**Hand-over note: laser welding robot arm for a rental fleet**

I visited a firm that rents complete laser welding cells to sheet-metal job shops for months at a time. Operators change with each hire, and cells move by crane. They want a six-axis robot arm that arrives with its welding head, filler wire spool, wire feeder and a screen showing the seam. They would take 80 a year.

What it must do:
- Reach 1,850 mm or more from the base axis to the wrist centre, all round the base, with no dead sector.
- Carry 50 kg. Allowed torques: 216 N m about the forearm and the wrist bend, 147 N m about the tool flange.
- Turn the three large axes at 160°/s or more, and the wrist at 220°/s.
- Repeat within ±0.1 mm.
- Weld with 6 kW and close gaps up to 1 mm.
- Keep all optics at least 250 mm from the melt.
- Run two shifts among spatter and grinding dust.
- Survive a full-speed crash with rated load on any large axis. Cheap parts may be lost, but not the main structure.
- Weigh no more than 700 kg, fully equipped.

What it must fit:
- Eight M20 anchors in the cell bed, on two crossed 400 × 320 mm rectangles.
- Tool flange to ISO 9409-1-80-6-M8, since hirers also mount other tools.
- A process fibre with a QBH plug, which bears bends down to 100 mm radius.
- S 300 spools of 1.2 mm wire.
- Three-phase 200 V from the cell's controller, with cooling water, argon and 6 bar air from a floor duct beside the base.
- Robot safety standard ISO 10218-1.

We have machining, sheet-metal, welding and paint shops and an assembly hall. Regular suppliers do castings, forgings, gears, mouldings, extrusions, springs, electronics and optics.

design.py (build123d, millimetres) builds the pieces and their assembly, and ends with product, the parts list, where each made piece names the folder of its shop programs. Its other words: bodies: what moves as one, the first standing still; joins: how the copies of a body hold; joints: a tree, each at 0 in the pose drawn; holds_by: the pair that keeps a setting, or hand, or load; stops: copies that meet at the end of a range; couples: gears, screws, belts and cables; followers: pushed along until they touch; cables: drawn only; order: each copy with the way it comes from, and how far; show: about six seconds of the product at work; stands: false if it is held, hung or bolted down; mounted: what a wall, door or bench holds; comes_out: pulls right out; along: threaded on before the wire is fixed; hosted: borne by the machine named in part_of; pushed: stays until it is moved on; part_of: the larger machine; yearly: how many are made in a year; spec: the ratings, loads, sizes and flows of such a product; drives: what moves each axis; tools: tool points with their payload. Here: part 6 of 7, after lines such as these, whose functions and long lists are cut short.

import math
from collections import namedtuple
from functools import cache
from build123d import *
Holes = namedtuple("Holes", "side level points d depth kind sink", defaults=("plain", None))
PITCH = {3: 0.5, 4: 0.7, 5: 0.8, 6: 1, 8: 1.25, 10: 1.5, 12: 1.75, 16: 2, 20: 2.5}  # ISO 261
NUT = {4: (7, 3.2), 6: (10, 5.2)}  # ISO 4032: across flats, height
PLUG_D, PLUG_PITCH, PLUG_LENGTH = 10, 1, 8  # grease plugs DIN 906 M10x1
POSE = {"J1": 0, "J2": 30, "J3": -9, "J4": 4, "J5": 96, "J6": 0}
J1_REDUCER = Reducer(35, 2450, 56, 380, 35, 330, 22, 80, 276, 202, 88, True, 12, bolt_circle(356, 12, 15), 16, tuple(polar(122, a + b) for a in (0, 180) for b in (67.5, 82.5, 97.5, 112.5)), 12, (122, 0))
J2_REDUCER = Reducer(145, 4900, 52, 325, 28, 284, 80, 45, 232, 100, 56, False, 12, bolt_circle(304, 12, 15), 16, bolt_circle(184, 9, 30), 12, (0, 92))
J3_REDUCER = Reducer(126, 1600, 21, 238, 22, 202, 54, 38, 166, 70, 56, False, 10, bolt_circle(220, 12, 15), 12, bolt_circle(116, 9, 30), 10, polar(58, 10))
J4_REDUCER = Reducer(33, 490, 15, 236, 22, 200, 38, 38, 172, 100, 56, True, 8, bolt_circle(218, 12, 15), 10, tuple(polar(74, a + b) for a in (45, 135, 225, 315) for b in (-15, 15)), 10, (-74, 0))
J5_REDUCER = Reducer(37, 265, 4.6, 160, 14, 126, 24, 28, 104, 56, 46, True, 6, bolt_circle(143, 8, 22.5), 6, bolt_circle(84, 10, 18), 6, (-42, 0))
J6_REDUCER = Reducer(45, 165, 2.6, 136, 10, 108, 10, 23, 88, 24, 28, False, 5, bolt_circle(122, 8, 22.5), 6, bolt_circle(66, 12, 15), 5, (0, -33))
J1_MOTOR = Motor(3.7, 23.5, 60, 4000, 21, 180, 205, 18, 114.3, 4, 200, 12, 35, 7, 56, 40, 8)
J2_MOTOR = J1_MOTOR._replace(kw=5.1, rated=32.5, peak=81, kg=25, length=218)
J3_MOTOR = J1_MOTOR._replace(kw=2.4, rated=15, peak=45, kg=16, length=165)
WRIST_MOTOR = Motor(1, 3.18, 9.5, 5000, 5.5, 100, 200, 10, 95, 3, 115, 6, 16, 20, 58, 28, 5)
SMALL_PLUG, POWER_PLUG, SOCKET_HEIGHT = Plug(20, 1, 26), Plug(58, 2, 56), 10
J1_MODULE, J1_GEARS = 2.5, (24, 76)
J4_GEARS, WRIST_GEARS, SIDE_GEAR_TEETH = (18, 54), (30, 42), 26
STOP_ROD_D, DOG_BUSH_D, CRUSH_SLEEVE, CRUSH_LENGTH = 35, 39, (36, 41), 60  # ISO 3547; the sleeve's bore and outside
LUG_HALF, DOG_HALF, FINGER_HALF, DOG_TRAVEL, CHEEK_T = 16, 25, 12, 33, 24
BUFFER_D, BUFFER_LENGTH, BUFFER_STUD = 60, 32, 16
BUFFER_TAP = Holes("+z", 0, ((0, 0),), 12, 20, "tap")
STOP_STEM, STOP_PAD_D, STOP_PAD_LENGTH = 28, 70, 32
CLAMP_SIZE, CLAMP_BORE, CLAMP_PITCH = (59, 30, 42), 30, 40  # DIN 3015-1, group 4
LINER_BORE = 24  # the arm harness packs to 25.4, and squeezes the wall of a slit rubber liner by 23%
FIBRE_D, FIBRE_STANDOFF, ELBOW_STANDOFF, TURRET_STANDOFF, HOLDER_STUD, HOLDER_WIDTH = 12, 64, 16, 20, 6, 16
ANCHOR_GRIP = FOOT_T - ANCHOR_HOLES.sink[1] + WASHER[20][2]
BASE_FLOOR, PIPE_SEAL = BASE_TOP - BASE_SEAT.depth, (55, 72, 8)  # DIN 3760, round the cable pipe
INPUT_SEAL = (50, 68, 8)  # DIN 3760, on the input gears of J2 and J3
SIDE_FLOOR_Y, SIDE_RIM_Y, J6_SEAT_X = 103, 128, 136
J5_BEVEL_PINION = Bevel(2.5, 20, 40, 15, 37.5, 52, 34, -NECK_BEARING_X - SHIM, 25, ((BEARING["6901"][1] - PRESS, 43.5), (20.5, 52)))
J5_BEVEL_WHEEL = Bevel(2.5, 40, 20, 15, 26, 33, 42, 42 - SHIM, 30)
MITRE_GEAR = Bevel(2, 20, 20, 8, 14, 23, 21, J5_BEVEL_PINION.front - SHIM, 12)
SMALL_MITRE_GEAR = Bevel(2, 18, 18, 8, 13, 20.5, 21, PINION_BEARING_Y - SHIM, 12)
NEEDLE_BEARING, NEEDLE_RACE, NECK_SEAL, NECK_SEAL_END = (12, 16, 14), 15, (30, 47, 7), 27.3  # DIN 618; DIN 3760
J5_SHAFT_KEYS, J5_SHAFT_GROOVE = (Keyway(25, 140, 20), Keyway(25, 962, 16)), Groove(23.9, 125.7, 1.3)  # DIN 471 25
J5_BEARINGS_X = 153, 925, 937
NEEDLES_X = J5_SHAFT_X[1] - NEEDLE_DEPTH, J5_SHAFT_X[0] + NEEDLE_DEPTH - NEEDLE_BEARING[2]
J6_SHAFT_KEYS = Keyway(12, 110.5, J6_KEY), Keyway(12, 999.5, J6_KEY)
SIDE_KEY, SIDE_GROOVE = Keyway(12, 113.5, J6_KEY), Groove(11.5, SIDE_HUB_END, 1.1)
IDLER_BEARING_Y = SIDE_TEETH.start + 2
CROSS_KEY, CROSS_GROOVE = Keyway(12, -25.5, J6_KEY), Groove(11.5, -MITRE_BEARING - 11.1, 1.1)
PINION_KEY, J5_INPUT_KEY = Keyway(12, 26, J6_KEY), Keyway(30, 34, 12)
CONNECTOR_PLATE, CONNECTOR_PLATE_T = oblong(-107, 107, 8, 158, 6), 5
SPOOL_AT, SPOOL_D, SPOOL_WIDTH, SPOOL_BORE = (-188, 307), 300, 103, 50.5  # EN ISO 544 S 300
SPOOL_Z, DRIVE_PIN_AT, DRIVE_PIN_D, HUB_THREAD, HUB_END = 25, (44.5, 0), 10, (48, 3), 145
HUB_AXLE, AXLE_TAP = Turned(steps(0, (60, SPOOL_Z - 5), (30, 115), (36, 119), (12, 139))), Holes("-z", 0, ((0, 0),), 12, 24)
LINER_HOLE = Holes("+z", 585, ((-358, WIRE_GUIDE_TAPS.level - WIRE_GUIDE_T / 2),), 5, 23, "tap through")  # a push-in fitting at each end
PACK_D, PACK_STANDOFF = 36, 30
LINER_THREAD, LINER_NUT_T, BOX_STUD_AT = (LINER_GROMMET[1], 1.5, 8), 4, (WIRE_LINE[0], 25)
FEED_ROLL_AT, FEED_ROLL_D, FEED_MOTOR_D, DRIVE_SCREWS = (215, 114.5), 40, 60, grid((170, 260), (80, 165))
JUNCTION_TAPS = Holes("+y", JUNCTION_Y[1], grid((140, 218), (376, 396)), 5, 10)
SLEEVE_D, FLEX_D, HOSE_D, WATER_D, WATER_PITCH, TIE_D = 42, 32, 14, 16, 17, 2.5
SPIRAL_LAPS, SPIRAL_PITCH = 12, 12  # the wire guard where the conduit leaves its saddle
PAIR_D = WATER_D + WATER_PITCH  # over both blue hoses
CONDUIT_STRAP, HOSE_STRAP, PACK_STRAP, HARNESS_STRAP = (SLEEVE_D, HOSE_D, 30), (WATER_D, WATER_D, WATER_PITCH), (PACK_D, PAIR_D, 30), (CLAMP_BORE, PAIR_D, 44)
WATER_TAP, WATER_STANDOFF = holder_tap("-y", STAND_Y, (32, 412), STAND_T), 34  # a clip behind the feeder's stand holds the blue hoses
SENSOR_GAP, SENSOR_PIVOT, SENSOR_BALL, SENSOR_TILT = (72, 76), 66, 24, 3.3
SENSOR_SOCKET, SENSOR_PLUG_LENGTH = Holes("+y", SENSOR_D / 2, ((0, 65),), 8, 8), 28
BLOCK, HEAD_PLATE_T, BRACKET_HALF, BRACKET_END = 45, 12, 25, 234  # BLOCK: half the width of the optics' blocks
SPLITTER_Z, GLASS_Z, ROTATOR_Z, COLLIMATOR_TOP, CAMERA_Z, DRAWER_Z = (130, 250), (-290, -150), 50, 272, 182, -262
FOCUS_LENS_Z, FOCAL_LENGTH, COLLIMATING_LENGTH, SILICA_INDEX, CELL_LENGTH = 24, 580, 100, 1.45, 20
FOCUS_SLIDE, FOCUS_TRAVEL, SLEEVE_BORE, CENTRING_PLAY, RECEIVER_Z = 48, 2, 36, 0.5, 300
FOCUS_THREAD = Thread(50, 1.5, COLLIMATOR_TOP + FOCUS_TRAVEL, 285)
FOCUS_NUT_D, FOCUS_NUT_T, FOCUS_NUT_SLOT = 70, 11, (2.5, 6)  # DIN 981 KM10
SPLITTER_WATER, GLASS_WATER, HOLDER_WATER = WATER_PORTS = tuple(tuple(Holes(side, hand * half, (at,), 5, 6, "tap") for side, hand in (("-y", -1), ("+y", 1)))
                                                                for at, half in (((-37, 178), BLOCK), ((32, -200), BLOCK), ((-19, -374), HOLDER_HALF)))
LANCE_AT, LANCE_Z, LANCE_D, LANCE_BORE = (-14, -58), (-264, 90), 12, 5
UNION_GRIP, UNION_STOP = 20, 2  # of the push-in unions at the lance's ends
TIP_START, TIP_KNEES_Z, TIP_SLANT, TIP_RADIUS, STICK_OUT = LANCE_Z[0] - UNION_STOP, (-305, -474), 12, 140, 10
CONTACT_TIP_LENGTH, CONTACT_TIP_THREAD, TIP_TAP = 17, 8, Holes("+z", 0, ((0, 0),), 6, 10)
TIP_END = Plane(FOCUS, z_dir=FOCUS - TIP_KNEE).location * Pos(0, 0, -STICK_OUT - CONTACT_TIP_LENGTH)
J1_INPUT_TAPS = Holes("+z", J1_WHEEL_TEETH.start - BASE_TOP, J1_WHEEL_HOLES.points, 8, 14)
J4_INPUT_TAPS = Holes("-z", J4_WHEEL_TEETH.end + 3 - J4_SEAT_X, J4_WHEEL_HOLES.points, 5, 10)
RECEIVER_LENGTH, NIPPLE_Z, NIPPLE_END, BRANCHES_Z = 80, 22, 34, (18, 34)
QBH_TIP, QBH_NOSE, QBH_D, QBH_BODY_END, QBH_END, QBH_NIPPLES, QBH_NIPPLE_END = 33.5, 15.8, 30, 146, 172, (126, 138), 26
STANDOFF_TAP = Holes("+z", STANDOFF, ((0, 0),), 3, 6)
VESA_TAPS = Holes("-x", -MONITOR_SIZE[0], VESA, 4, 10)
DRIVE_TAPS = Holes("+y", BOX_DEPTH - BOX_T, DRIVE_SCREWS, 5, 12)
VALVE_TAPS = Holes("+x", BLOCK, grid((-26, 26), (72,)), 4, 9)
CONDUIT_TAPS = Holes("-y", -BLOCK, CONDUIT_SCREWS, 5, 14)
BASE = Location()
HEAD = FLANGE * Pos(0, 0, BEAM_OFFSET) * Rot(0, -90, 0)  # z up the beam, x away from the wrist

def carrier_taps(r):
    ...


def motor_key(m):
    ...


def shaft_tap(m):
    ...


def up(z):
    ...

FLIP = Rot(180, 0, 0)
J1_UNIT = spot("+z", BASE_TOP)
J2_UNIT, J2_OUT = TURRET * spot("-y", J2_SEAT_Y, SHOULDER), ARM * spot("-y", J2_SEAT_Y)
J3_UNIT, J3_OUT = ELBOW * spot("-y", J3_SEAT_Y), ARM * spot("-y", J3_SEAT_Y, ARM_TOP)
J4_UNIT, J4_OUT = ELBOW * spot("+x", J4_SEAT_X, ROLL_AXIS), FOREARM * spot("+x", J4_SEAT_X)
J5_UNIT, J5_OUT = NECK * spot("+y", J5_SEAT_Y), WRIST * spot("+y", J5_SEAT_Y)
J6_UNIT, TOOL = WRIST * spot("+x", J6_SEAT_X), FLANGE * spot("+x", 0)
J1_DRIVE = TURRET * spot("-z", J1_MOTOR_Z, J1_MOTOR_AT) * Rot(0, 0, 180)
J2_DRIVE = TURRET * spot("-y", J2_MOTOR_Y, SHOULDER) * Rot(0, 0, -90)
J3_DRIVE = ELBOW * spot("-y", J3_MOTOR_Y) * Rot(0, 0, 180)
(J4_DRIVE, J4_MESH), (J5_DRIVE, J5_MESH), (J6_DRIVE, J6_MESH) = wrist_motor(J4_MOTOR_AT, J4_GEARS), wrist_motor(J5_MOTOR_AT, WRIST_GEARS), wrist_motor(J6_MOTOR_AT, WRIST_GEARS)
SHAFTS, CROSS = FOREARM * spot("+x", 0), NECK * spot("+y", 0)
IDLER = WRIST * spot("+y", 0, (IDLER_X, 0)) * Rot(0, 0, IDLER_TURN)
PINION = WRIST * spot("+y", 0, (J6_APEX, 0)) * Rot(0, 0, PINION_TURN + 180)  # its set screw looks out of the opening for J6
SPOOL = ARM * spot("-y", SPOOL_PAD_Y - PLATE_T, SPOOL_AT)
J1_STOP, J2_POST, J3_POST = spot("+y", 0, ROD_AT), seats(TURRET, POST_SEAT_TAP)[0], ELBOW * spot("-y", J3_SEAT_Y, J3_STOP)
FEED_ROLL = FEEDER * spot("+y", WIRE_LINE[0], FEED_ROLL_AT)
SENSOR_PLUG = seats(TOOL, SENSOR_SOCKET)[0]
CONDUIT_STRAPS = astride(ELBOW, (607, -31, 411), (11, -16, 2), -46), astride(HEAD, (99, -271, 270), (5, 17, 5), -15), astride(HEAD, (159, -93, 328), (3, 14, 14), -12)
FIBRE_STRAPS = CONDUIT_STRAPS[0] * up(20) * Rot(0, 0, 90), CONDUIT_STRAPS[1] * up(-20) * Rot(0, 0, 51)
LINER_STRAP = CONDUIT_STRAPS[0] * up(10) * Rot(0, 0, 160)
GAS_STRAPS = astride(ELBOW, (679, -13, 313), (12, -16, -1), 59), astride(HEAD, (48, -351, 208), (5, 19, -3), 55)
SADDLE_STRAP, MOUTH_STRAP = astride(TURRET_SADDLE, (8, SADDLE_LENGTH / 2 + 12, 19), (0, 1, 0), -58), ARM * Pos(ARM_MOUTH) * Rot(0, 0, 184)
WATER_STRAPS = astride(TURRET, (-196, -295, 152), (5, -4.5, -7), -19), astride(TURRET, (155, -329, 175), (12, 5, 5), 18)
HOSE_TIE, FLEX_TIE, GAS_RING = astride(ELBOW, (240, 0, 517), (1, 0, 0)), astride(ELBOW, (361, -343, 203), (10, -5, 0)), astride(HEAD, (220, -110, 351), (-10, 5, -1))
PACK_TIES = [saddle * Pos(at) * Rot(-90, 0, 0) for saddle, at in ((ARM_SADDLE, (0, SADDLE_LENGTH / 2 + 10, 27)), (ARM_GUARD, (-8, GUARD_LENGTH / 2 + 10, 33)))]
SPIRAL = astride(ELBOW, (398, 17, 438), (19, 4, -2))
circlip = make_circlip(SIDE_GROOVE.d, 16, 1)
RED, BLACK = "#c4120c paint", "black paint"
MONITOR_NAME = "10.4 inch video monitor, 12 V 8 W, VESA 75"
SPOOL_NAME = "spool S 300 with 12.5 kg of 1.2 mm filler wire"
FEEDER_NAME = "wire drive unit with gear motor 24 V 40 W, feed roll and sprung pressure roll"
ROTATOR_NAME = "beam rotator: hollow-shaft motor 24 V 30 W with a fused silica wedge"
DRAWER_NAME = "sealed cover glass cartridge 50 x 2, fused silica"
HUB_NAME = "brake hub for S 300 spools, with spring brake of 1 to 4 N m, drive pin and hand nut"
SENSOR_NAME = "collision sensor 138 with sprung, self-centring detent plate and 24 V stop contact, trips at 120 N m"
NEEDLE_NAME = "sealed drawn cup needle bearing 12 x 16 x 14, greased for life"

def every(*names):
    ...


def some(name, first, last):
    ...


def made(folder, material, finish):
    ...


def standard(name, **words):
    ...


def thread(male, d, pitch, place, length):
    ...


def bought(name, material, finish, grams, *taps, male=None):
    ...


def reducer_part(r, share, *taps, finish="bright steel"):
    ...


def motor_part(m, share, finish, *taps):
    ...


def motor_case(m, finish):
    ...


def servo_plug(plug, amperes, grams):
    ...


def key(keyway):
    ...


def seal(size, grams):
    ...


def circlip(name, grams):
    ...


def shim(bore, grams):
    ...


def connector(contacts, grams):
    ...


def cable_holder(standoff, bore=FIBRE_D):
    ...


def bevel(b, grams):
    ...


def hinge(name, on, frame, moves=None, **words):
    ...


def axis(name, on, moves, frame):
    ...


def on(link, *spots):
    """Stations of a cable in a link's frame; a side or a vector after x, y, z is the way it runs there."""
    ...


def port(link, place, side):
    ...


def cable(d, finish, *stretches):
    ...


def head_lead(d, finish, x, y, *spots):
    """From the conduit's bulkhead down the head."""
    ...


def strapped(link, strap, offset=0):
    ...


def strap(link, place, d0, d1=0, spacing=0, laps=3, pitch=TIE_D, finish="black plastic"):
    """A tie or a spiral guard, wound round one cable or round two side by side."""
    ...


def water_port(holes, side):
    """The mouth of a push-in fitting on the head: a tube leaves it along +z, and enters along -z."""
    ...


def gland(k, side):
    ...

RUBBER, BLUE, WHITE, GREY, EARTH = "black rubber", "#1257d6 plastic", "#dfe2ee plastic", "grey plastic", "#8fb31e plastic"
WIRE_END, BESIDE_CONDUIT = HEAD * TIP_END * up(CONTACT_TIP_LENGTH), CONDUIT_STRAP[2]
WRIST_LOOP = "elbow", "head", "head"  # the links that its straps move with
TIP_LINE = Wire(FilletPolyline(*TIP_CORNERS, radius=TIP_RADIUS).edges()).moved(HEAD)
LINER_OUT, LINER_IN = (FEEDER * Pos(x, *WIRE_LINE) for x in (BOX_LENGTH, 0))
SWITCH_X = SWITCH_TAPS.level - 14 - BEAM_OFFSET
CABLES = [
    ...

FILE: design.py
    cable(6, GREY, on("head", (-NIPPLE_END, 0, RECEIVER_Z + BRANCHES_Z[0], "-x"), (-76, -35, 290), (-55, -93, 216)), water_port(SPLITTER_WATER[0], "-z")),
    cable(6, GREY, water_port(SPLITTER_WATER[1], "+z"), on("head", (-32, 96, 146), (0, 78, -10), (28, 96, -169)), water_port(GLASS_WATER[1], "-z")),
    cable(6, GREY, water_port(GLASS_WATER[0], "+z"), on("head", (28, -95, -231), (-16, -93, -342), (-19, -60, -374, "+y")), water_port(HOLDER_WATER[0], "-z")),
    cable(6, GREY, water_port(HOLDER_WATER[1], "+z"), on("head", (-22, 67, -343), (-30, 56, -200), (-45, 54, 60), (-52, 58, 250), (-22, 62, 390), (0, QBH_NIPPLE_END, RECEIVER_Z + QBH_NIPPLES[0], "-y"))),
    cable(6, GREY, on("head", (0, QBH_NIPPLE_END, RECEIVER_Z + QBH_NIPPLES[1], "+y"), (-40, 56, 428), (-72, 24, 366), (-NIPPLE_END, 0, RECEIVER_Z + BRANCHES_Z[1], "+x"))),
    cable(6, WHITE, gland(3, "+z"), on("elbow", (185, 42, 526), (330, 28, 512), (412, 54, 477)), strapped("elbow", GAS_STRAPS[0], WATER_PITCH), strapped("head", GAS_STRAPS[1], WATER_PITCH),
          on("head", (324, -256, 284), (308, -130, 313), (220, -110, 351), (172, -48, 296), (108, -8, 180), (98, 0, 86, "-z"))),
    cable(6, GREY, on("head", (98, 0, 18, "-z"), (72, 0, -80), (86, 0, -200), (78, 0, -335), (38, 0, -371, "-x"))),
    # filler wire, and its PTFE liners to the feeder and on to the contact tip
    cable(1.2, "stainless steel", on("arm", (SPOOL_AT[0] - SPOOL_D / 2 + 11.4, -315, SPOOL_AT[1], "+z"), (*LINER_HOLE.points[0], 520, "+z"), (*LINER_HOLE.points[0], LINER_HOLE.level + 6, "+z"))),
    cable(1.2, "stainless steel", *(port("elbow", LINER_IN * Pos(FEED_ROLL_AT[0] + x, 0, 0), "+x") for x in (-53, 53))),
    cable(1.2, "stainless steel", *(port("head", WIRE_END * up(z), "+z") for z in (-CONTACT_TIP_LENGTH, STICK_OUT))),
    cable(6, WHITE, on("arm", (*LINER_HOLE.points[0], 520, "+z"), (*LINER_HOLE.points[0], LINER_HOLE.level - LINER_HOLE.depth - 6, "+z"))),
    cable(4.7, WHITE, on("head", (*LANCE_AT, LANCE_Z[1] + UNION_STOP, "-z")), [("head", TIP_LINE @ (k / 24), TIP_LINE % (k / 24)) for k in range(23)], port("head", HEAD * TIP_END * up(-CONTACT_TIP_THREAD), "+z")),
    cable(6, WHITE, on("arm", (*LINER_HOLE.points[0], LINER_HOLE.level + 6, "+z"), (*LINER_HOLE.points[0], LINER_HOLE.level + 20, "+z"), (-488, -292, 802), (-668, -220, 939)),
          on("elbow", (-698, -108, 383), (-508, -41, 534)), port("elbow", LINER_IN, "+x"), port("elbow", LINER_IN * Pos(FEED_ROLL_AT[0] - 53, 0, 0), "+x")),
    cable(12, "#23283a plastic", port("elbow", LINER_IN * Pos(FEED_ROLL_AT[0] + 53, 0, 0), "+x"), port("elbow", LINER_OUT, "+x"), on("elbow", (387, 4, 532, (15, 5, -12))), strapped("elbow", LINER_STRAP, BESIDE_CONDUIT),
          on("head", (-25, -229, 235, (5, 19, 5)), (*LANCE_AT, LANCE_Z[1] + UNION_GRIP + UNION_STOP, "-z"), (*LANCE_AT, LANCE_Z[1] + UNION_STOP, "-z"))),
    # leads and air on the head
    cable(5, RUBBER, on("head", (36, -30, 470, "-x"), (-25, -28, 485), (-66, -14, 410), (-22, 0, RECEIVER_Z + 52, "+x"))),
    head_lead(5, RUBBER, 68, -6, (74, 0, CAMERA_Z + 16, "-z")),
    head_lead(7, "#1f8fd8 plastic", 66, -36, (74, -34, 270, "-z"), (74, -34, 135, "-z"), (BLOCK, -30, 108, "-x")),
    head_lead(5, "#1f8fd8 plastic", 68, -22, (84, -24, 270, "-z"), (84, -24, 180, "-z"), (82, -8, 86, "-z")),
    head_lead(6, "#d9701a plastic", 54, -36, (60, -40, 270, "-z"), (60, -40, 60, "-z"), (52, -30, -60), (60, -12, -164, "-z")),
    head_lead(6, GREY, 54, -6, (60, 40, 270, "-z"), (60, 40, 60, "-z"), (20, 58, -120), (-30, 87, -255), (-48, 53, -297, "-y")),
    head_lead(5, RUBBER, 44, -6, (76, 32, 270, "-z"), (76, 36, 100, "-z"), (20, 62, 0), (-120, 60, -120), (SWITCH_X, 50, -138), (SWITCH_X, 15, -138, "-y")),
    cable(4, "#d8a818 plastic", port("flange", SENSOR_PLUG * up(SENSOR_PLUG_LENGTH), "+z"), on("head", (-85, 25, -70), (-120, 72, -100), (-235, 74, -118), (SWITCH_X, 42, -120), (SWITCH_X, 15, -120, "-y"))),
    # straps and ties
    *(strap(link, place, *CONDUIT_STRAP) for places in (CONDUIT_STRAPS, FIBRE_STRAPS) for link, place in zip(WRIST_LOOP, places)),
    *(strap("turret", place * Pos(-WATER_PITCH / 2, 0, 0), *HOSE_STRAP) for place in WATER_STRAPS),
    *(strap(link, place, *HOSE_STRAP) for link, place in zip(WRIST_LOOP, GAS_STRAPS)),
    strap("elbow", HOSE_TIE, HOSE_D, laps=2),
    strap("elbow", FLEX_TIE, FLEX_D, laps=2),
    *(strap("arm", place, PACK_D, laps=2) for place in PACK_TIES),
    strap("elbow", SPIRAL, SLEEVE_D, laps=SPIRAL_LAPS, pitch=SPIRAL_PITCH, finish="stainless steel"),
    strap("head", GAS_RING * Pos(3 - FLEX_D / 2, 0, 0), FLEX_D, laps=2),
    strap("turret", SADDLE_STRAP, *PACK_STRAP),
    strap("arm", MOUTH_STRAP, *HARNESS_STRAP),
    strap("elbow", LINER_STRAP, *CONDUIT_STRAP),
]


J1_RATIO = J1_REDUCER.ratio * J1_GEARS[1] / J1_GEARS[0]
J4_RATIO = J4_REDUCER.ratio * J4_GEARS[1] / J4_GEARS[0]
WRIST_STEP, BEVEL_STEP = WRIST_GEARS[1] / WRIST_GEARS[0], J5_BEVEL_WHEEL.teeth / J5_BEVEL_PINION.teeth

# Reducer bolts are class 12.9. On aluminium they have captive washers of 300 HV, which bear with 200 MPa.
# Every screw without a lock nut takes thread locker, but for the thumb, earth, drawer, battery cover and tip clamp screws.
# Motor flanges, the motor plate, the carriers' faces and both wrist covers go on with liquid sealant, which isn't drawn
product = {
    "name": "Fibre laser welding robot",
    "yearly": 80,
    "pieces": {
        "Base": made("base", "cast iron", RED),
        "Anchor washer": standard("ISO7089 M20"),
        "Anchor bolt": {**bought("anchor screw, its part above the bed of the cell", "alloy steel 42CrMo4", "blackened steel", 160, male=(20, PITCH[20], ANCHOR_GRIP)), "hosted": True},
        "Connector plate": made("connector_plate", "mild steel S235", RED),
        "Connector plate screw": standard("ISO4762 M5x12"),
        "Base connector": connector("690 V, 6 x 100 A, 6 x 16 A", 620),
        "Arm connector": connector("400 V, 4 x 70 A, 9 x 40 A, 8 x 16 A", 520),
        "Signal connector": connector("250 V, 64 x 10 A", 380),
        "Connector screw": standard("ISO4762 M4x8"),
        "Battery cover": made("battery_cover", "mild steel S235", RED),
        "Battery cover screw": standard("ISO4762 M5x12"),
        "Standoff": bought("hexagon standoff M3 x 8, male and female", "brass C360", "brass", 1.5, STANDOFF_TAP, male=(3, 0.5, CONNECTOR_PLATE_T)),
        "Battery board": made("battery_board", "FR4", "green plastic"),
        "Board screw": standard("ISO7380 M3x6"),
        "Battery holder": bought("clip holder for three wired AA lithium packs", "PA6", "black plastic", 30),
        "Holder screw": standard("ISO7380 M3x6"),
        "Battery pack": bought("encoder back-up pack ER6V 3.6 V 2 Ah, primary, with fuse, lead and keyed plug", "stainless steel 304", "#6a3fa0 plastic", 18),
        "Earth terminal": bought("bare ring terminal 10 mm2, M6", "copper, tinned", "tin", 3.5),
        "Earth washer": standard("ISO7089 M6"),
        "Earth lock washer": bought("spring lock washer M6, DIN 127 B, 6.1 x 11.8 x 1.6", "spring steel", "zinc steel", 0.9),
        "Earth screw": standard("ISO4762 M6x16"),
        "Pipe seal": seal(PIPE_SEAL, 30),
        "Stop cradle": made("stop_cradle", "structural steel S355", RED),
        "Cradle bolt": standard("ISO4762 M12x35"),
        "Cradle dowel": standard("ISO2338 20x40"),
        "Stop rod": made("stop_rod", "alloy steel 42CrMo4", "chrome"),
        "Rod set screw": standard("ISO4026 M8x8"),
        "Stop dog": made("stop_dog", "alloy steel 42CrMo4", "blackened steel"),
        "Dog bush": bought(f"wrapped plain bush ISO 3547 {STOP_ROD_D} x {DOG_BUSH_D} x {2 * DOG_HALF}, bronze-backed, PTFE-lined", "phosphor bronze", "bronze", 95),
        "Crush sleeve": made("crush_sleeve", "mild steel S235", "zinc steel"),
        "J1 reducer case": reducer_part(J1_REDUCER, 0.31, finish=RED),
        "J1 main bearing": reducer_part(J1_REDUCER, 0.027),
        "J1 carrier": reducer_part(J1_REDUCER, 0.59, carrier_taps(J1_REDUCER), finish="blackened steel"),
        "J1 dowel": standard("ISO2338 12x28"),
        "J1 O-ring": standard("ORING 327x2"),
        "J1 input gear": reducer_part(J1_REDUCER, 0.05, J1_INPUT_TAPS),
        "J1 case bolt": standard("ISO4762 M12x60"),
        "J1 centre gear": made("j1_centre_gear", "case-hardening steel 16MnCr5", "bright steel"),
        "Centre gear screw": standard("ISO4762 M8x25"),
        "Turret": made("turret", "ductile iron", RED),
        "Cable pipe": made("cable_pipe", "steel C45", "bright steel"),
        "Blanking screw": standard("ISO4762 M12x12"),
        "J1 carrier bolt": standard("ISO4762 M16x80"),
        "J1 motor": motor_case(J1_MOTOR, BLACK),
        "J1 stator": motor_part(J1_MOTOR, 0.36, "copper"),
        "J1 brake": motor_part(J1_MOTOR, 0.12, "zinc steel"),
        "J1 encoder": motor_part(J1_MOTOR, 0.02, BLACK),
        "J1 rotor": motor_part(J1_MOTOR, 0.25, "bright steel", shaft_tap(J1_MOTOR)),
        "J1 motor bearing": motor_part(J1_MOTOR, 0.004, "bright steel"),
        "J1 motor bolt": standard("ISO4762 M12x35"),
        "J1 pinion": made("j1_pinion", "case-hardening steel 16MnCr5", "bright steel"),
        "Large end washer": made("large_end_washer", "free-cutting steel 11SMnPb30", "bright steel"),
        "J1 pinion screw": standard("ISO4762 M8x20"),
        "J2 reducer case": reducer_part(J2_REDUCER, 0.31, finish=RED),
        "J2 main bearing": reducer_part(J2_REDUCER, 0.027),
        "J2 carrier": reducer_part(J2_REDUCER, 0.59, carrier_taps(J2_REDUCER), finish="blackened steel"),
        "J2 dowel": standard("ISO2338 12x28"),
        "J2 O-ring": standard("ORING 281x2"),
        "J2 input gear": reducer_part(J2_REDUCER, 0.014),
        "J2 sun gear screw": standard("ISO4762 M8x35"),
        "J3 sun gear screw": standard("ISO4762 M8x25"),
        "J2 case bolt": standard("ISO4762 M12x45"),
        "J2 motor": motor_case(J2_MOTOR, BLACK),
        "J2 stator": motor_part(J2_MOTOR, 0.36, "copper"),
        "J2 brake": motor_part(J2_MOTOR, 0.12, "zinc steel"),
        "J2 encoder": motor_part(J2_MOTOR, 0.02, BLACK),
        "J2 rotor": motor_part(J2_MOTOR, 0.25, "bright steel", shaft_tap(J2_MOTOR)),
        "J2 motor bearing": motor_part(J2_MOTOR, 0.004, "bright steel"),
        "J2 motor bolt": standard("ISO4762 M12x35"),
        "Lower arm": made("lower_arm", "ductile iron", RED),
        "J2 carrier bolt": standard("ISO4762 M16x60"),
        "J3 carrier bolt": standard("ISO4762 M12x55"),
        "Elbow housing": made("elbow_housing", "aluminium A356", RED),
        "Pad screw": standard("ISO7380 M6x8", finish="zinc steel"),
        "J3 reducer case": reducer_part(J3_REDUCER, 0.31, finish=RED),
        "J3 main bearing": reducer_part(J3_REDUCER, 0.027),
        "J3 carrier": reducer_part(J3_REDUCER, 0.59, carrier_taps(J3_REDUCER), finish="blackened steel"),
        "J3 dowel": standard("ISO2338 10x24"),
        "J3 O-ring": standard("ORING 199x2"),
        "J3 input gear": reducer_part(J3_REDUCER, 0.028),
        "J3 case bolt": standard("ISO4762 M10x40"),
        "J3 motor": motor_case(J3_MOTOR, RED),
        "J3 stator": motor_part(J3_MOTOR, 0.36, "copper"),
        "J3 brake": motor_part(J3_MOTOR, 0.12, "zinc steel"),
        "J3 encoder": motor_part(J3_MOTOR, 0.02, RED),
        "J3 rotor": motor_part(J3_MOTOR, 0.25, "bright steel", shaft_tap(J3_MOTOR)),
        "J3 motor bearing": motor_part(J3_MOTOR, 0.004, "bright steel"),
        "J3 motor bolt": standard("ISO4762 M12x35"),
        "Large motor key": key(motor_key(J1_MOTOR)),
        "Input seal": seal(INPUT_SEAL, 30),
        "Buffer stud": standard("ROD M12x30"),
        "Buffer post": made("buffer_post", "steel C45", RED),
        "Buffer": bought("urethane buffer 60 x 32 on a steel plate with M12 stud, 95 Shore A", "TPU", "black rubber", 190, male=(BUFFER_TAP.d, PITCH[BUFFER_TAP.d], BUFFER_STUD)),
        "Stop post": made("stop_post", "alloy steel 42CrMo4", RED),
        "Stop pad": bought(f"urethane sleeve {STOP_STEM} x {STOP_PAD_D} x {STOP_PAD_LENGTH}, 95 Shore A", "TPU", "#c4120c plastic", 125),
        "Stop screw": standard("ISO4762 M10x30"),
        "Harness clamp": bought("clamp half DIN 3015-1, group 4, bore 30", "PA6", "black plastic", 25),
        "Harness clamp screw": standard("ISO4762 M6x35"),
        "Clamp liner": bought(f"slit rubber clamp insert {LINER_BORE} x {CLAMP_BORE} x {CLAMP_SIZE[1]}, 70 Shore A", "rubber NBR", "black rubber", 9),
        "Grease plug": bought("taper screw plug DIN906 M10x1, steel, hexagon socket 5", "mild steel S235", "zinc steel", 3.9, male=(PLUG_D, PLUG_PITCH, PLUG_LENGTH)),
        "J4 reducer case": reducer_part(J4_REDUCER, 0.31, finish=RED),
        "J4 main bearing": reducer_part(J4_REDUCER, 0.027),
        "J4 carrier": reducer_part(J4_REDUCER, 0.59, carrier_taps(J4_REDUCER), finish="blackened steel"),
        "J4 dowel": standard("ISO2338 10x24"),
        "J4 O-ring": standard("ORING 197x2"),
        "J4 input gear": reducer_part(J4_REDUCER, 0.07, J4_INPUT_TAPS),
        "J4 case bolt": standard("ISO4762 M8x40"),
        "J4 gear": made("j4_gear", "case-hardening steel 16MnCr5", "bright steel"),
        "J4 gear screw": standard("ISO4762 M5x20"),
        "J5 gear": made("j5_gear", "case-hardening steel 16MnCr5", "bright steel"),
        "J6 gear": made("j6_gear", "case-hardening steel 16MnCr5", "bright steel"),
        "Motor plate": made("motor_plate", "aluminium 6061-T6", RED),
        "Plate dowel": standard("ISO2338 6x18"),
        "Motor plate bolt": standard("ISO4762 M8x35"),
        "Wrist motor": motor_case(WRIST_MOTOR, BLACK),
        "Wrist stator": motor_part(WRIST_MOTOR, 0.36, "copper"),
        "Wrist brake": motor_part(WRIST_MOTOR, 0.12, "zinc steel"),
        "Wrist encoder": motor_part(WRIST_MOTOR, 0.02, BLACK),
        "Wrist rotor": motor_part(WRIST_MOTOR, 0.25, "bright steel", shaft_tap(WRIST_MOTOR)),
        "Wrist motor bearing": motor_part(WRIST_MOTOR, 0.004, "bright steel"),
        "Wrist motor bolt": standard("ISO4762 M6x20"),
        "Wrist motor key": key(motor_key(WRIST_MOTOR)),
        "J4 pinion": made("j4_pinion", "case-hardening steel 16MnCr5", "bright steel"),
        "Wrist pinion": made("wrist_pinion", "case-hardening steel 16MnCr5", "bright steel"),
        "End washer": made("end_washer", "free-cutting steel 11SMnPb30", "bright steel"),
        "J4 pinion screw": standard("ISO4762 M5x40"),
        "Wrist pinion screw": standard("ISO4762 M5x16"),
        "Motor plug": servo_plug(SMALL_PLUG, 20, 60),
        "Power plug": servo_plug(POWER_PLUG, 150, 620),
        "Forearm": made("forearm", "aluminium A356", RED),
        "J4 carrier washer": standard("ISO7089 M10"),
        "J4 carrier bolt": standard("ISO4762 M10x40"),
        "Wrist housing": made("wrist_housing", "aluminium A356", RED),
        "Neck bolt": standard("ISO4762 M6x25"),
        "Neck dowel": standard("ISO2338 6x14"),
        "J5 shaft": made("j5_shaft", "steel C45", "bright steel"),
        "J6 shaft": made("j6_shaft", "hardened shaft steel", "bright steel"),
        "Needle cup": bought(NEEDLE_NAME, "bearing steel 100Cr6", "bright steel", 4),
        "Seal ring": bought("hardened, plunge-ground inner ring 25 x 30 x 20", "bearing steel 100Cr6", "bright steel", 33),
        "Needle cage": bought(NEEDLE_NAME, "bearing steel 100Cr6", "bright steel", 4),
        "Bearing 6005 inner": standard("BEARING 6005"),
        "Bearing 6005 outer": standard("BEARING 6005"),
        "Neck circlip": circlip("bore circlip DIN 472 47 x 1.75", 7),
        "Neck seal": seal(NECK_SEAL, 16),
        "J5 gear key": key(J5_SHAFT_KEYS[0]),
        "J5 bevel key": key(J5_SHAFT_KEYS[1]),

        "J5 circlip": circlip("shaft circlip DIN 471 25 x 1.2", 2),
        "J5 bevel pinion": bevel(J5_BEVEL_PINION, 210),
        "J5 pinion shim": shim(J5_BEVEL_PINION.bore, 1.8),
        "Bearing 6901 inner": standard("BEARING 6901"),
        "Bearing 6901 outer": standard("BEARING 6901"),
        "J5 bevel wheel": bevel(J5_BEVEL_WHEEL, 560),
        "J5 wheel shim": shim(J5_BEVEL_WHEEL.bore, 2.6),
        "J5 input key": key(J5_INPUT_KEY),
        "J5 reducer case": reducer_part(J5_REDUCER, 0.31, finish=RED),
        "J5 main bearing": reducer_part(J5_REDUCER, 0.027),
        "J5 carrier": reducer_part(J5_REDUCER, 0.59, carrier_taps(J5_REDUCER), finish="blackened steel"),
        "J5 dowel": standard("ISO2338 6x14"),
        "J5 O-ring": standard("ORING 123x2"),
        "J5 input gear": reducer_part(J5_REDUCER, 0.1),
        "J5 case bolt": standard("ISO4762 M6x25"),
        "J6 gear key": key(J6_SHAFT_KEYS[0]),
        "Mitre gear": bevel(MITRE_GEAR, 75),
        "Mitre key": key(CROSS_KEY),
        "Cross shaft": made("cross_shaft", "alloy steel 42CrMo4", "bright steel"),
        "Bearing 6201 inner": standard("BEARING 6201"),
        "Bearing 6201 outer": standard("BEARING 6201"),
        "Circlip": circlip("shaft circlip DIN 471 12 x 1", 0.5),
        "Pinion circlip": circlip("bore circlip DIN 472 32 x 1.2", 2.5),
        "Spacer": made("spacer", "free-cutting steel 11SMnPb30", "bright steel"),
        "Wrist cover": made("wrist_cover", "aluminium 6061-T6", RED),
        "Wrist cover screw": standard("ISO4762 M5x16"),
        "Wrist body": made("wrist_body", "aluminium A356", RED),
        "J5 carrier washer": standard("ISO7089 M6"),
        "J5 carrier bolt": standard("ISO4762 M6x20"),
        "Side gear": made("side_gear", "case-hardening steel 16MnCr5", "bright steel"),
        "Side key": key(SIDE_KEY),
        "Idler pin": made("idler_pin", "alloy steel 42CrMo4", "bright steel"),
        "Idler gear": made("idler_gear", "case-hardening steel 16MnCr5", "bright steel"),
        "Pinion shaft": made("pinion_shaft", "alloy steel 42CrMo4", "bright steel"),
        "Small mitre gear": bevel(SMALL_MITRE_GEAR, 60),
        "Small mitre key": key(PINION_KEY),
        "Mitre shim": shim(12, 0.5),
        "Gear set screw": standard("ISO4026 M4x4"),
        "Side cover": made("side_cover", "aluminium 5052-H32", RED),
        "Side cover screw": standard("ISO7380 M4x12"),
        "J6 reducer case": reducer_part(J6_REDUCER, 0.31, finish=RED),
        "J6 main bearing": reducer_part(J6_REDUCER, 0.027),
        "J6 carrier": reducer_part(J6_REDUCER, 0.59, carrier_taps(J6_REDUCER), finish="blackened steel"),
        "J6 dowel": standard("ISO2338 5x10"),
        "J6 O-ring": standard("ORING 105x2"),
        "J6 input gear": reducer_part(J6_REDUCER, 0.02),
        "J6 case bolt": standard("ISO4762 M5x20"),
        "Tool flange": made("tool_flange", "steel C45", "#b08c14 paint"),
        "J6 carrier bolt": standard("ISO4762 M6x16"),
        "Post stud": standard("ROD M10x30"),
        "Cover post": made("cover_post", "free-cutting steel 11SMnPb30", "zinc steel"),
        "Shoulder cover": made("shoulder_cover", "steel DC01", RED),
        "Shoulder cover end": made("shoulder_cover_end", "steel DC01", RED),
        "Shoulder cover screw": standard("ISO7380 M6x12"),
        "Monitor stand": made("monitor_stand", "structural steel S355", BLACK),
        "Stand screw": standard("ISO7380 M6x16"),
        "Stand nut": standard("ISO7040 M6"),
        "Monitor": bought(MONITOR_NAME, "ABS", "black plastic", 900, VESA_TAPS),
        "Monitor screen": bought(MONITOR_NAME, "glass", "#27236e plastic", 300),
        "Monitor screw": standard("ISO7380 M4x12"),
        "Motor hood": made("motor_hood", "steel DC01", RED),
        "Hood side": made("hood_side", "steel DC01", RED),
        "Hood panel": made("hood_panel", "steel DC01", RED),
        "Hood screw": standard("ISO7380 M5x8", finish="zinc steel"),
        "Grommet": bought("split rubber grommet, bore 30, hole 38, sheet 1.5", "rubber NBR", "black rubber", 5),
        "Outrigger": made("outrigger", "mild steel S235", BLACK),
        "Outrigger bolt": standard("ISO4762 M8x25"),
        "Hose saddle": made("hose_saddle", "mild steel S235", BLACK),
        "Hose guard": made("hose_guard", "mild steel S235", BLACK),
        "Saddle screw": standard("ISO4762 M6x20"),
        "Support screw": standard("ISO4762 M6x16"),
        "Saddle nut": standard("ISO7040 M6"),
        "Guard screw": standard("ISO4762 M6x12"),
        "Elbow bracket": made("elbow_bracket", "structural steel S355", BLACK),
        "Elbow bracket screw": standard("ISO4762 M6x20"),
        "Hose support": made("hose_support", "structural steel S355", RED),
        "Support bolt": standard("ISO4762 M8x16"),
        "Feeder bolt": standard("ISO4762 M8x20"),
        "Junction box": bought("die-cast junction box 110 x 108 x 92, IP65, with terminals and four glands", "aluminium A380", BLACK, 750, JUNCTION_TAPS),
        "Junction screw": standard("ISO4762 M5x12"),
        "Fibre holder": cable_holder(FIBRE_STANDOFF),
        "Elbow fibre holder": cable_holder(ELBOW_STANDOFF),
        "Head fibre holder": cable_holder(BLOCK, QBH_D),
        "Turret fibre holder": cable_holder(TURRET_STANDOFF),
        "Dress pack holder": cable_holder(PACK_STANDOFF, PACK_D),
        "Hose holder": cable_holder(WATER_STANDOFF, PAIR_D),
        "Edge trim": bought("U-section edge trim 5 x 11 for 2 mm sheet, 145 long", "rubber EPDM", "black rubber", 7),
        "Spool plate": made("spool_plate", "mild steel S235", RED),
        "Hub axle": bought(HUB_NAME, "mild steel S235", "zinc steel", 480, AXLE_TAP),
        "Brake hub": {**bought(HUB_NAME, "PA6", "black plastic", 200), "threads": [thread(True, *HUB_THREAD, up(HUB_END), 21)]},
        "Spindle screw": standard("ISO4762 M12x30"),
        "Wire spool": bought(SPOOL_NAME, "PS", "#1c2433 plastic", 750),
        "Filler wire": bought(SPOOL_NAME, "stainless steel 304", "stainless steel", 12500),
        "Hub nut": {**bought("self-locking hand nut of the brake hub", "PA6", "black plastic", 25), "threads": [thread(False, *HUB_THREAD, up(HUB_END), HUB_END - SPOOL_Z - SPOOL_WIDTH)]},
        "Guide arm": made("guide_arm", "mild steel S235", RED),
        "Guide arm screw": standard("ISO4762 M6x20"),
        "Wire guide": made("wire_guide", "aluminium 6061-T6", "anodised aluminium"),
        "Wire guide screw": standard("ISO4762 M5x20"),
        "Feeder stand": made("feeder_stand", "structural steel S355", RED),
        "Feeder box": made("feeder_box", "steel DC01", RED),
        "Box screw": standard("ISO4762 M6x16"),
        "Box nut": standard("ISO7040 M6"),
        "Wire drive": bought(FEEDER_NAME, "aluminium A380", "#1e2c44 paint", 2600, DRIVE_TAPS),
        "Feed roll": bought(FEEDER_NAME, "tool steel O1", "bright steel", 150),
        "Drive screw": standard("ISO7380 M5x10"),
        "Liner grommet": bought("rubber grommet, bore 12, hole 18, sheet 1.5", "rubber NBR", "black rubber", 2),
        "Liner gland": bought("bulkhead gland M18x1.5 for 12 mm tube", "brass C360", "brass", 45, male=LINER_THREAD),
        "Liner nut": {**bought("gland lock nut M18x1.5", "brass C360", "brass", 6), "threads": [thread(False, *LINER_THREAD[:2], up(LINER_NUT_T), LINER_NUT_T)]},
        "Feeder sill": made("feeder_sill", "steel DC01", RED),
        "Feeder door": made("feeder_door", "steel DC01", RED),
        "Hinge": bought("weld-on butt hinge 40 x 30", "mild steel S235", RED, 16),
        "Hinge leaf": bought("weld-on butt hinge 40 x 30", "mild steel S235", RED, 11),
        "Latch nut": bought("hexagon weld nut M4", "mild steel S235", RED, 1, Holes("+z", NUT[4][1], ((0, 0),), 4, NUT[4][1])),
        "Thumb screw": bought("knurled thumb screw M4 x 10", "free-cutting steel 11SMnPb30", "blackened steel", 18, male=(4, PITCH[4], 10)),
        "Tool dowel": standard("ISO2338 8x16"),
        "Head adapter": made("head_adapter", "aluminium 6061-T6", BLACK),
        "Adapter bolt": standard("ISO4762 M8x30"),
        "Collision sensor": bought(SENSOR_NAME, "aluminium 6061-T6", "aluminium", 1100, SENSOR_SOCKET),
        "Sensor plate": bought(SENSOR_NAME, "aluminium 6061-T6", "aluminium", 600),
        "Sensor plug": bought("keyed M8 sensor plug, 4 poles, moulded on its lead", "PA6", "#d8a818 plastic", 6, male=(SENSOR_SOCKET.d, PITCH[SENSOR_SOCKET.d], 6)),
        "Head dowel": standard("ISO2338 6x14"),
        "Sensor bolt": standard("ISO4762 M8x25"),
        "Bracket bolt": standard("ISO4762 M8x20"),
        "Head bracket": made("head_bracket", "aluminium 6061-T6", "anodised aluminium"),
        "Sensor switch": bought("reset box of the collision sensor, 24 V", "PA6", "black plastic", 60),
        "Switch screw": standard("ISO4762 M4x35"),
        "Spatter shield": made("spatter_shield", "aluminium 5052-H32", BLACK),
        "Shield screw": standard("ISO7380 M5x16"),
        "Head plate": made("head_plate", "aluminium 6061-T6", "anodised aluminium"),
        "Head plate bolt": standard("ISO4762 M8x80"),
        "Splitter block": made("splitter_block", "aluminium 6061-T6", "anodised aluminium"),
        "Drawer block": made("drawer_block", "aluminium 6061-T6", "anodised aluminium"),
        "Block screw": standard("ISO4762 M6x16"),
        "Beam splitter": bought("mounted dichroic beam splitter, 45 degrees, 1070 nm 6 kW", "aluminium 6061-T6", BLACK, 270),
        "Collimator barrel": made("collimator_barrel", "aluminium 6061-T6", "anodised aluminium"),
        "Collimator screw": standard("ISO4762 M5x20"),
        "Collimating lens": bought(f"plano-convex fused silica lens 50, f {COLLIMATING_LENGTH}, 1070 nm 6 kW", "glass", "clear", 46),
        "Focus lens": bought(f"plano-convex fused silica lens 50, f {FOCAL_LENGTH}, 1070 nm 6 kW", "glass", "clear", 46),
        "Lens ring": made("lens_ring", "aluminium 6061-T6", "aluminium"),
        "Lens O-ring": standard("ORING 45x2"),
        "Focus sleeve": {**made("focus_sleeve", "aluminium 6061-T6", "anodised aluminium"),
                         "threads": [thread(True, *FOCUS_THREAD[:2], up(FOCUS_THREAD.end), FOCUS_THREAD.end - FOCUS_THREAD.start)]},
        "Focus nut": {**bought("slotted round nut DIN 981 KM10, M50x1.5", "steel C45", "blackened steel", 140), "threads": [thread(False, *FOCUS_THREAD[:2], BASE, FOCUS_NUT_T)]},
        "Centring screw": standard("ISO4026 M4x12"),
        "Fibre receiver": bought("QBH fibre receiver with locking ring and interlock, water-cooled, 6 kW", "stainless steel 304", "stainless steel", 650),
        "Fibre plug": bought("QBH plug of the process fibre, water-cooled, 6 kW", "stainless steel 304", "stainless steel", 300),
        "Receiver screw": standard("ISO4762 M4x16"),
        "Beam rotator": bought(ROTATOR_NAME, "aluminium 6061-T6", "aluminium", 1500, VALVE_TAPS),
        "Wedge cell": bought(ROTATOR_NAME, "aluminium 6061-T6", BLACK, 260),
        "Focus barrel": made("focus_barrel", "aluminium 6061-T6", "anodised aluminium"),
        "Rotator screw": standard("ISO4762 M5x100"),
        "Camera": bought("teaching camera with lens, 12 V 3 W", "aluminium 6061-T6", BLACK, 110),
        "Camera screw": standard("ISO4762 M4x12"),
        "Camera housing": made("camera_housing", "aluminium 5052-H32", "anodised aluminium"),
        "Housing screw": standard("ISO7380 M4x8"),
        "Conduit plate": made("conduit_plate", "aluminium 5052-H32", "anodised aluminium"),
        "Conduit elbow": bought("flanged 45 degree conduit elbow NW 42 with bulkhead", "PA6", "black plastic", 110, CONDUIT_TAPS),
        "Hose grommet": bought("rubber grommet, bore 14, hole 18, plate 8", "rubber EPDM", "#dfe2ee plastic", 2),
        "Focus cover": made("focus_cover", "aluminium 5052-H32", "dark grey paint"),
        "Focus cover screw": standard("ISO7380 M4x8"),
        "Conduit plate screw": standard("ISO7380 M6x16"),
        "Conduit screw": standard("ISO7380 M5x20", finish="zinc steel"),
        "Glass drawer": bought(DRAWER_NAME, "aluminium 6061-T6", "aluminium", 190),
        "Cover glass": bought(DRAWER_NAME, "glass", "clear", 9),
        "Drawer screw": standard("ISO4762 M4x12"),
        "Glass monitor": bought("stray light and cover glass sensor, 24 V", "aluminium 6061-T6", "aluminium", 160),
        "Gas valve": bought("shielding gas valve with flow sensor, 24 V 3 W", "aluminium 6061-T6", "#8a977c paint", 380),
        "Unit screw": standard("ISO4762 M4x35"),
        "Air knife": made("air_knife", "aluminium 6061-T6", "anodised aluminium"),
        "Knife screw": standard("ISO4762 M5x35"),
        "Nozzle holder": made("nozzle_holder", "aluminium 6061-T6", "anodised aluminium"),
        "Nozzle holder screw": standard("ISO4762 M5x35"),
        "Gas nozzle": made("gas_nozzle", "copper", "copper"),
        "Nozzle bush": made("nozzle_bush", "copper", "copper"),
        "Beam tube": made("beam_tube", "copper", "copper"),
        "Push-in fitting": bought("push-in fitting M5 for 6 mm tube", "brass C360", "nickel", 6, male=(5, PITCH[5], 4)),
        "Lance clamp": made("lance_clamp", "aluminium 6061-T6", "anodised aluminium"),
        "Lance clamp screw": standard("ISO4762 M5x35"),
        "Wire lance": made("wire_lance", "stainless steel 304", "stainless steel"),
        "Wire tip": made("wire_tip", "phosphor bronze", "bronze"),
        "Contact tip": bought("screw-in wire guide tip M6 x 25 for 1.2 mm wire, CuCrZr", "copper", "copper", 6, male=(TIP_TAP.d, PITCH[TIP_TAP.d], CONTACT_TIP_THREAD)),
        "Tip clamp": made("tip_clamp", "aluminium 6061-T6", "anodised aluminium"),
        "Tip clamp washer": standard("ISO7089 M5"),
        "Tip clamp screw": standard("ISO4762 M5x40"),
        "Liner union": bought("push-in union for 12 mm tube", "brass C360", "brass", 45),
        "Set screw": standard("ISO4026 M5x6"),
    },
    "bodies": {
        "base": [*every("Base", "Anchor washer", "Anchor bolt", "Connector plate", "Connector plate screw", "Base connector", "Connector screw", "Standoff",
            "Battery board", "Board screw", "Battery holder", "Holder screw", "Battery pack", "Earth terminal", "Earth screw", "Pipe seal", "J1 reducer case",
            "J1 main bearing", "J1 O-ring", "J1 case bolt", "Arm connector", "Signal connector", "Battery cover", "Battery cover screw", "Stop cradle", "Cradle bolt",
            "Stop rod", "Rod set screw", "Cradle dowel", "Crush sleeve", "Earth washer", "Earth lock washer"), "Grease plug-1"],
        "turret": [*every("J1 carrier", "Turret", "Cable pipe", "J1 carrier bolt", "J1 motor", "J1 stator", "J1 brake", "J1 encoder", "J1 motor bearing", "J1 motor bolt",
            "J2 reducer case", "J2 main bearing", "J2 O-ring", "J2 case bolt", "J2 motor", "J2 stator", "J2 brake", "J2 encoder", "J2 motor bearing", "J2 motor bolt",
            "Post stud", "Cover post", "Shoulder cover", "Shoulder cover end", "Shoulder cover screw", "Monitor stand", "Stand screw", "Stand nut", "Monitor",
            "Monitor screen", "Monitor screw", "Outrigger", "Outrigger bolt", "J1 dowel", "Blanking screw", "Buffer stud", "Buffer post", "Buffer", "Turret fibre holder",
            "Dress pack holder"), "Input seal-1", "Clamp liner-1", *some("Edge trim", 1, 2),
            *some("Harness clamp", 1, 4), *some("Harness clamp screw", 1, 4), *some("Grease plug", 2, 3), *some("Motor plug", 1, 2), *some("Power plug", 1, 2),
            "Hose saddle-1", *some("Saddle screw", 1, 4), *some("Saddle nut", 1, 4)],
        "J1 input": every("J1 input gear", "J1 centre gear", "Centre gear screw"),
        "J1 rotor": [*every("J1 rotor", "J1 pinion", "Large end washer", "J1 pinion screw"), "Large motor key-1"],
        "arm": [*every("J2 carrier", "Lower arm", "J2 carrier bolt", "J3 carrier bolt", "J3 carrier", "Hose guard", "Guard screw", "Elbow bracket", "Elbow bracket screw",
            "Spool plate", "Spindle screw", "Guide arm", "Guide arm screw", "Wire guide", "Wire guide screw", "J2 dowel", "J3 dowel", "Hub axle"),
            *some("Harness clamp", 5, 6), *some("Harness clamp screw", 5, 6), *some("Grease plug", 4, 5), "Hose saddle-2", *some("Saddle screw", 5, 12),
            *some("Saddle nut", 5, 8), *some("Push-in fitting", 3, 4), *some("Fibre holder", 1, 2), "Clamp liner-2", *some("Edge trim", 3, 4)],
        "J2 rotor": [*every("J2 input gear", "J2 sun gear screw", "J2 rotor"), "Large motor key-2"],
        "J3 rotor": [*every("J3 sun gear screw", "J3 input gear", "J3 rotor"), "Large motor key-3"],
        "elbow": [*every("Elbow housing", "J3 reducer case", "J3 main bearing", "J3 O-ring", "J3 case bolt", "J3 motor", "J3 stator", "J3 brake", "J3 encoder",
            "J3 motor bearing", "J3 motor bolt", "J4 reducer case", "J4 main bearing", "J4 O-ring", "J4 case bolt", "Motor plate", "Plate dowel", "Motor plate bolt",
            "Wrist motor", "Wrist stator", "Wrist brake", "Wrist encoder", "Wrist motor bolt", "Motor hood", "Hood side", "Hood screw", "Grommet", "Support screw",
            "Hose support", "Support bolt", "Feeder bolt", "Feeder stand", "Feeder box", "Box screw", "Box nut", "Wire drive", "Drive screw", "Liner grommet",
            "Feeder sill", "Hinge", "Latch nut", "Stop post", "Stop screw", "Pad screw", "Hood panel", "Junction box", "Junction screw", "Liner gland", "Liner nut"),
            "Input seal-2", "Stop pad-1", *some("Harness clamp", 7, 8), *some("Harness clamp screw", 7, 8), *some("Grease plug", 6, 8),
            *some("Wrist motor bearing", 1, 3), *some("Motor plug", 3, 9), "Power plug-3", "Bearing 6201 outer-1", "Hose saddle-3", *some("Saddle nut", 9, 12),
            "Elbow fibre holder-1", "Hose holder-1", "Clamp liner-3"],
        "forearm": [*every("J4 carrier", "Forearm", "J4 carrier bolt", "Wrist housing", "Neck bolt", "Neck circlip", "Neck seal", "J5 reducer case", "J5 main bearing",
            "J5 O-ring", "J5 case bolt", "Wrist cover", "Wrist cover screw", "J4 dowel", "J4 carrier washer", "Neck dowel"), *some("Grease plug", 9, 10),
            *some("Bearing 6005 outer", 2, 3), "Bearing 6201 outer-2"],
        "J4 input": [*every("J4 input gear", "J4 gear", "J4 gear screw"), "Bearing 6005 outer-1"],
        "J5 shaft": [*every("J5 gear", "J5 shaft", "Bearing 6005 inner", "J5 gear key", "J5 bevel key", "J5 circlip", "J5 bevel pinion", "J5 pinion shim",
            "Bearing 6901 outer", "Needle cup", "Seal ring"), "Gear set screw-1", "Needle cage-2"],
        "J6 shaft": [*every("J6 gear", "J6 shaft", "J6 gear key", "Bearing 6901 inner"), "Mitre gear-1", "Mitre key-1", "Bearing 6201 inner-1", "Circlip-1", "Circlip-6",
            "Gear set screw-2", "Circlip-7", "Mitre shim-1"],
        "J4 rotor": [*every("J4 pinion", "J4 pinion screw"), "Wrist rotor-1", "Wrist motor key-1", "End washer-1"],
        "J5 rotor": ["Wrist rotor-2", "Wrist motor key-2", "Wrist pinion-1", "End washer-2", "Wrist pinion screw-1"],
        "J6 rotor": ["Wrist rotor-3", "Wrist motor key-3", "Wrist pinion-2", "End washer-3", "Wrist pinion screw-2"],
        "J5 rotor with J4": ["Wrist motor bearing-4"],
        "J6 rotor with J4": ["Wrist motor bearing-5"],
        "J6 rotor with J5": ["Wrist motor bearing-6"],
        "J6 shaft with J5": ["Needle cage-1"],
        "J5 input": every("J5 bevel wheel", "J5 input key", "J5 input gear", "J5 wheel shim"),
        "wrist": [*every("J5 carrier", "Wrist body", "J5 carrier bolt", "Idler pin", "Side cover", "Side cover screw", "J6 reducer case", "J6 main bearing", "J6 O-ring",
            "J6 case bolt", "J5 dowel", "J5 carrier washer"), "Bearing 6201 inner-4", "Bearing 6201 outer-3", *some("Bearing 6201 outer", 5, 6), "Circlip-4",
            "Pinion circlip-1", *some("Grease plug", 11, 14)],
        "cross shaft": [*every("Cross shaft"), "Mitre gear-2", "Mitre key-2", *some("Bearing 6201 inner", 2, 3), *some("Circlip", 2, 3), "Side gear-1", "Side key-1",
            "Gear set screw-3", "Mitre shim-2"],
        "pinion shaft": [*every("Pinion shaft", "Spacer"), *some("Bearing 6201 inner", 5, 6), "Circlip-5", "Side gear-2", "Side key-2", "Small mitre gear-1",
            "Small mitre key-1", "Gear set screw-4", "Mitre shim-3"],
        "idler": [*every("Idler gear"), "Bearing 6201 outer-4", "Pinion circlip-2"],
        "J6 input": [*every("J6 input gear"), "Small mitre gear-2", "Small mitre key-2", "Mitre shim-4"],
        "flange": [*every("J6 carrier", "Tool flange", "J6 carrier bolt", "Tool dowel", "Head adapter", "Adapter bolt", "Collision sensor", "Sensor bolt", "J6 dowel",
            "Sensor plug"), "Head dowel-1"],
        "head": [*every("Sensor plate", "Bracket bolt", "Head bracket", "Sensor switch", "Switch screw", "Spatter shield", "Shield screw", "Head plate", "Head plate bolt",
            "Splitter block", "Drawer block", "Block screw", "Beam splitter", "Collimator barrel", "Collimator screw", "Collimating lens", "Focus lens", "Lens ring",
            "Lens O-ring", "Fibre receiver", "Receiver screw", "Beam rotator", "Focus barrel", "Rotator screw", "Camera", "Camera screw", "Camera housing", "Housing screw",
            "Conduit plate", "Conduit elbow", "Conduit plate screw", "Conduit screw", "Glass drawer", "Cover glass", "Drawer screw", "Glass monitor", "Gas valve",
            "Unit screw", "Air knife", "Knife screw", "Nozzle holder", "Nozzle holder screw", "Gas nozzle", "Nozzle bush", "Beam tube", "Lance clamp", "Lance clamp screw",
            "Wire lance", "Wire tip", "Liner union", "Set screw", "Contact tip", "Tip clamp", "Tip clamp washer", "Tip clamp screw", "Head fibre holder",
            "Focus sleeve", "Focus nut", "Centring screw", "Fibre plug", "Hose grommet", "Focus cover", "Focus cover screw"),
            *some("Push-in fitting", 1, 2), *some("Push-in fitting", 5, 10), *some("Head dowel", 2, 9)],
        "spool": every("Wire spool", "Filler wire", "Brake hub", "Hub nut"),
        "feed roll": every("Feed roll"),
        "door": every("Feeder door", "Hinge leaf"),
        "latch 1": ["Thumb screw-1"],
        "latch 2": ["Thumb screw-2"],
        "wedge": every("Wedge cell"),
        "dog": every("Stop dog", "Dog bush"),
    },
    "joins": [
        *([a, b, "press"] for a, b in (
            ("Cable pipe-1", "Turret-1"), ("Input seal-1", "Turret-1"), ("Input seal-2", "Elbow housing-1"), ("Neck seal-1", "Wrist housing-1"), ("Pipe seal-1", "Base-1"),
            ("Plate dowel-1", "Elbow housing-1"), ("Plate dowel-2", "Elbow housing-1"), ("Tool dowel-1", "Tool flange-1"), ("Idler pin-1", "Wrist body-1"),
            ("Bearing 6005 outer-1", "J4 gear-1"), ("J5 bevel wheel-1", "J5 input gear-1"), ("Bearing 6201 outer-3", "Wrist body-1"), ("Bearing 6201 outer-4", "Idler gear-1"),
            ("Bearing 6901 outer-1", "J5 bevel pinion-1"), ("Needle cup-1", "J5 shaft-1"), ("Needle cup-2", "J5 shaft-1"), ("Neck dowel-1", "Forearm-1"),
            ("Seal ring-1", "J5 shaft-1"), ("Small mitre gear-2", "J6 input gear-1"), ("Dog bush-1", "Stop dog-1"), ("Cradle dowel-1", "Base-1"), ("Cradle dowel-2", "Base-1"),
            *((f"{joint} dowel-1", f"{joint} carrier-1") for joint in POSE),
            *zip(every("Head dowel"), ["Head adapter-1"] + 4 * ["Head bracket-1"] + 2 * ["Splitter block-1"] + 2 * ["Drawer block-1"]))),
        *([pack, "Battery holder-1", "press"] for pack in every("Battery pack")),  # spring clips grip the packs; they are drawn as plain pockets
        *([union, "Wire lance-1", "press"] for union in every("Liner union")),  # a union's toothed collet grips the lance; it is drawn as a plain bore
        *([sleeve, "Stop cradle-1", "glue"] for sleeve in every("Crush sleeve")),
        ["Stop pad-1", "Stop post-1", "glue"],
        *([trim, host, "glue"] for trim, host in zip(every("Edge trim"), ("Hose saddle-1", "Hose saddle-1", "Hose saddle-2", "Hose guard-2"))),
        *([liner, f"Harness clamp-{k}", "clamp"] for liner, k in zip(every("Clamp liner"), (2, 6, 8))),
        ["Fibre plug-1", "Head fibre holder-1", "clamp"],  # the bayonet inside the receiver's locking ring is drawn as a plain bore
        *([a, b, "weld"] for a, b in (  # TIG seams; the nuts are projection welded
            ("Shoulder cover-1", "Shoulder cover end-1"), ("Motor hood-1", "Hood side-1"), ("Motor hood-1", "Hood side-2"), ("Hood panel-1", "Hood side-1"), ("Feeder sill-1", "Feeder box-1"),
            *((f"{part}-{k}", f"{host}-1") for part, host in (("Latch nut", "Feeder box"), ("Hinge", "Feeder sill"), ("Hinge leaf", "Feeder door")) for k in (1, 2)))),
        *([a, b, "solder"] for a, b in (("Nozzle bush-1", "Gas nozzle-1"), ("Nozzle bush-1", "Beam tube-1"))),  # silver brazed by torch
    ],
    "joints": [
        # The ranges are the bare arm's; the head reaches 300 back past the wrist's centre, and meets the forearm within them. Angles from the straight wrist:
        # at J6 = 0 the fibre's loop touches at J5 = -21 and its clip at -26; at a half turn of J6 the head strikes at J5 = 26. The controller's interference zones are set before the head goes on:
        #   J6 within 50 of zero or a whole turn: J5 from -15 up;  J6 within 50 of a half turn: J5 from 15 down;  between these the head passes beside the forearm.
        # They also keep J4 and J6 within the conduit's twist. Below J3 = -110 the fibre and the other slack lines come to lie on the wire guide and the lower arm, so the zones bar that too while the fibre is fitted
        axis("J1", "base", "turret", J1_UNIT),
        axis("J2", "turret", "arm", J2_UNIT * FLIP),
        axis("J3", "arm", "elbow", J3_UNIT * FLIP),
        axis("J4", "elbow", "forearm", J4_UNIT),
        axis("J5", "forearm", "wrist", J5_UNIT),
        axis("J6", "wrist", "flange", J6_UNIT),
        hinge("J1 input", "turret", J1_UNIT),
        hinge("J1 rotor", "turret", J1_DRIVE * FLIP),
        hinge("J2 rotor", "turret", J2_DRIVE * FLIP),
        hinge("J3 rotor", "elbow", J3_DRIVE * FLIP),
        hinge("J4 input", "elbow", J4_UNIT),
        hinge("J4 rotor", "elbow", J4_DRIVE),
        hinge("J5 input", "forearm", J5_UNIT),
        hinge("J5 shaft", "forearm", SHAFTS * up(J5_BEARINGS_X[2])),
        hinge("J6 input", "wrist", J6_UNIT),
        hinge("pinion shaft", "wrist", PINION * up(SIDE_FLOOR_Y)),
        hinge("idler", "wrist", IDLER * up(IDLER_BEARING_Y)),
        hinge("cross shaft", "wrist", CROSS * up(SIDE_FLOOR_Y)),
        # The wrist is a differential: its drives turn with the axes that they pass through;
        # here each share of its turn is a hinge of its own, whose body is a bearing's rolling set
        hinge("J5 rotor with J4", "elbow", J5_DRIVE),
        hinge("J5 rotor", "J5 rotor with J4", J5_DRIVE),
        hinge("J6 shaft with J5", "forearm", SHAFTS * up(NEEDLES_X[0] + NEEDLE_BEARING[2] / 2)),
        hinge("J6 shaft", "J6 shaft with J5", SHAFTS * up(NEEDLES_X[0] + NEEDLE_BEARING[2] / 2)),
        hinge("J6 rotor with J4", "elbow", J6_DRIVE),
        hinge("J6 rotor with J5", "J6 rotor with J4", J6_DRIVE),
        hinge("J6 rotor", "J6 rotor with J5", J6_DRIVE),
        hinge("spool", "arm", SPOOL, holds_by=["Hub axle-1", "Brake hub-1"]),
        {**hinge("dog", "base", J1_STOP), "type": "slide", "range": [-DOG_TRAVEL, DOG_TRAVEL]},
        {**hinge("sensor", "flange", TOOL * up(SENSOR_PIVOT), "head"), "type": "ball", "holds_by": ["Collision sensor-1", "Sensor plate-1"],
         "range": dict.fromkeys(("tilt", "lean", "turn"), [-SENSOR_TILT, SENSOR_TILT])},
        hinge("feed roll", "elbow", FEED_ROLL),
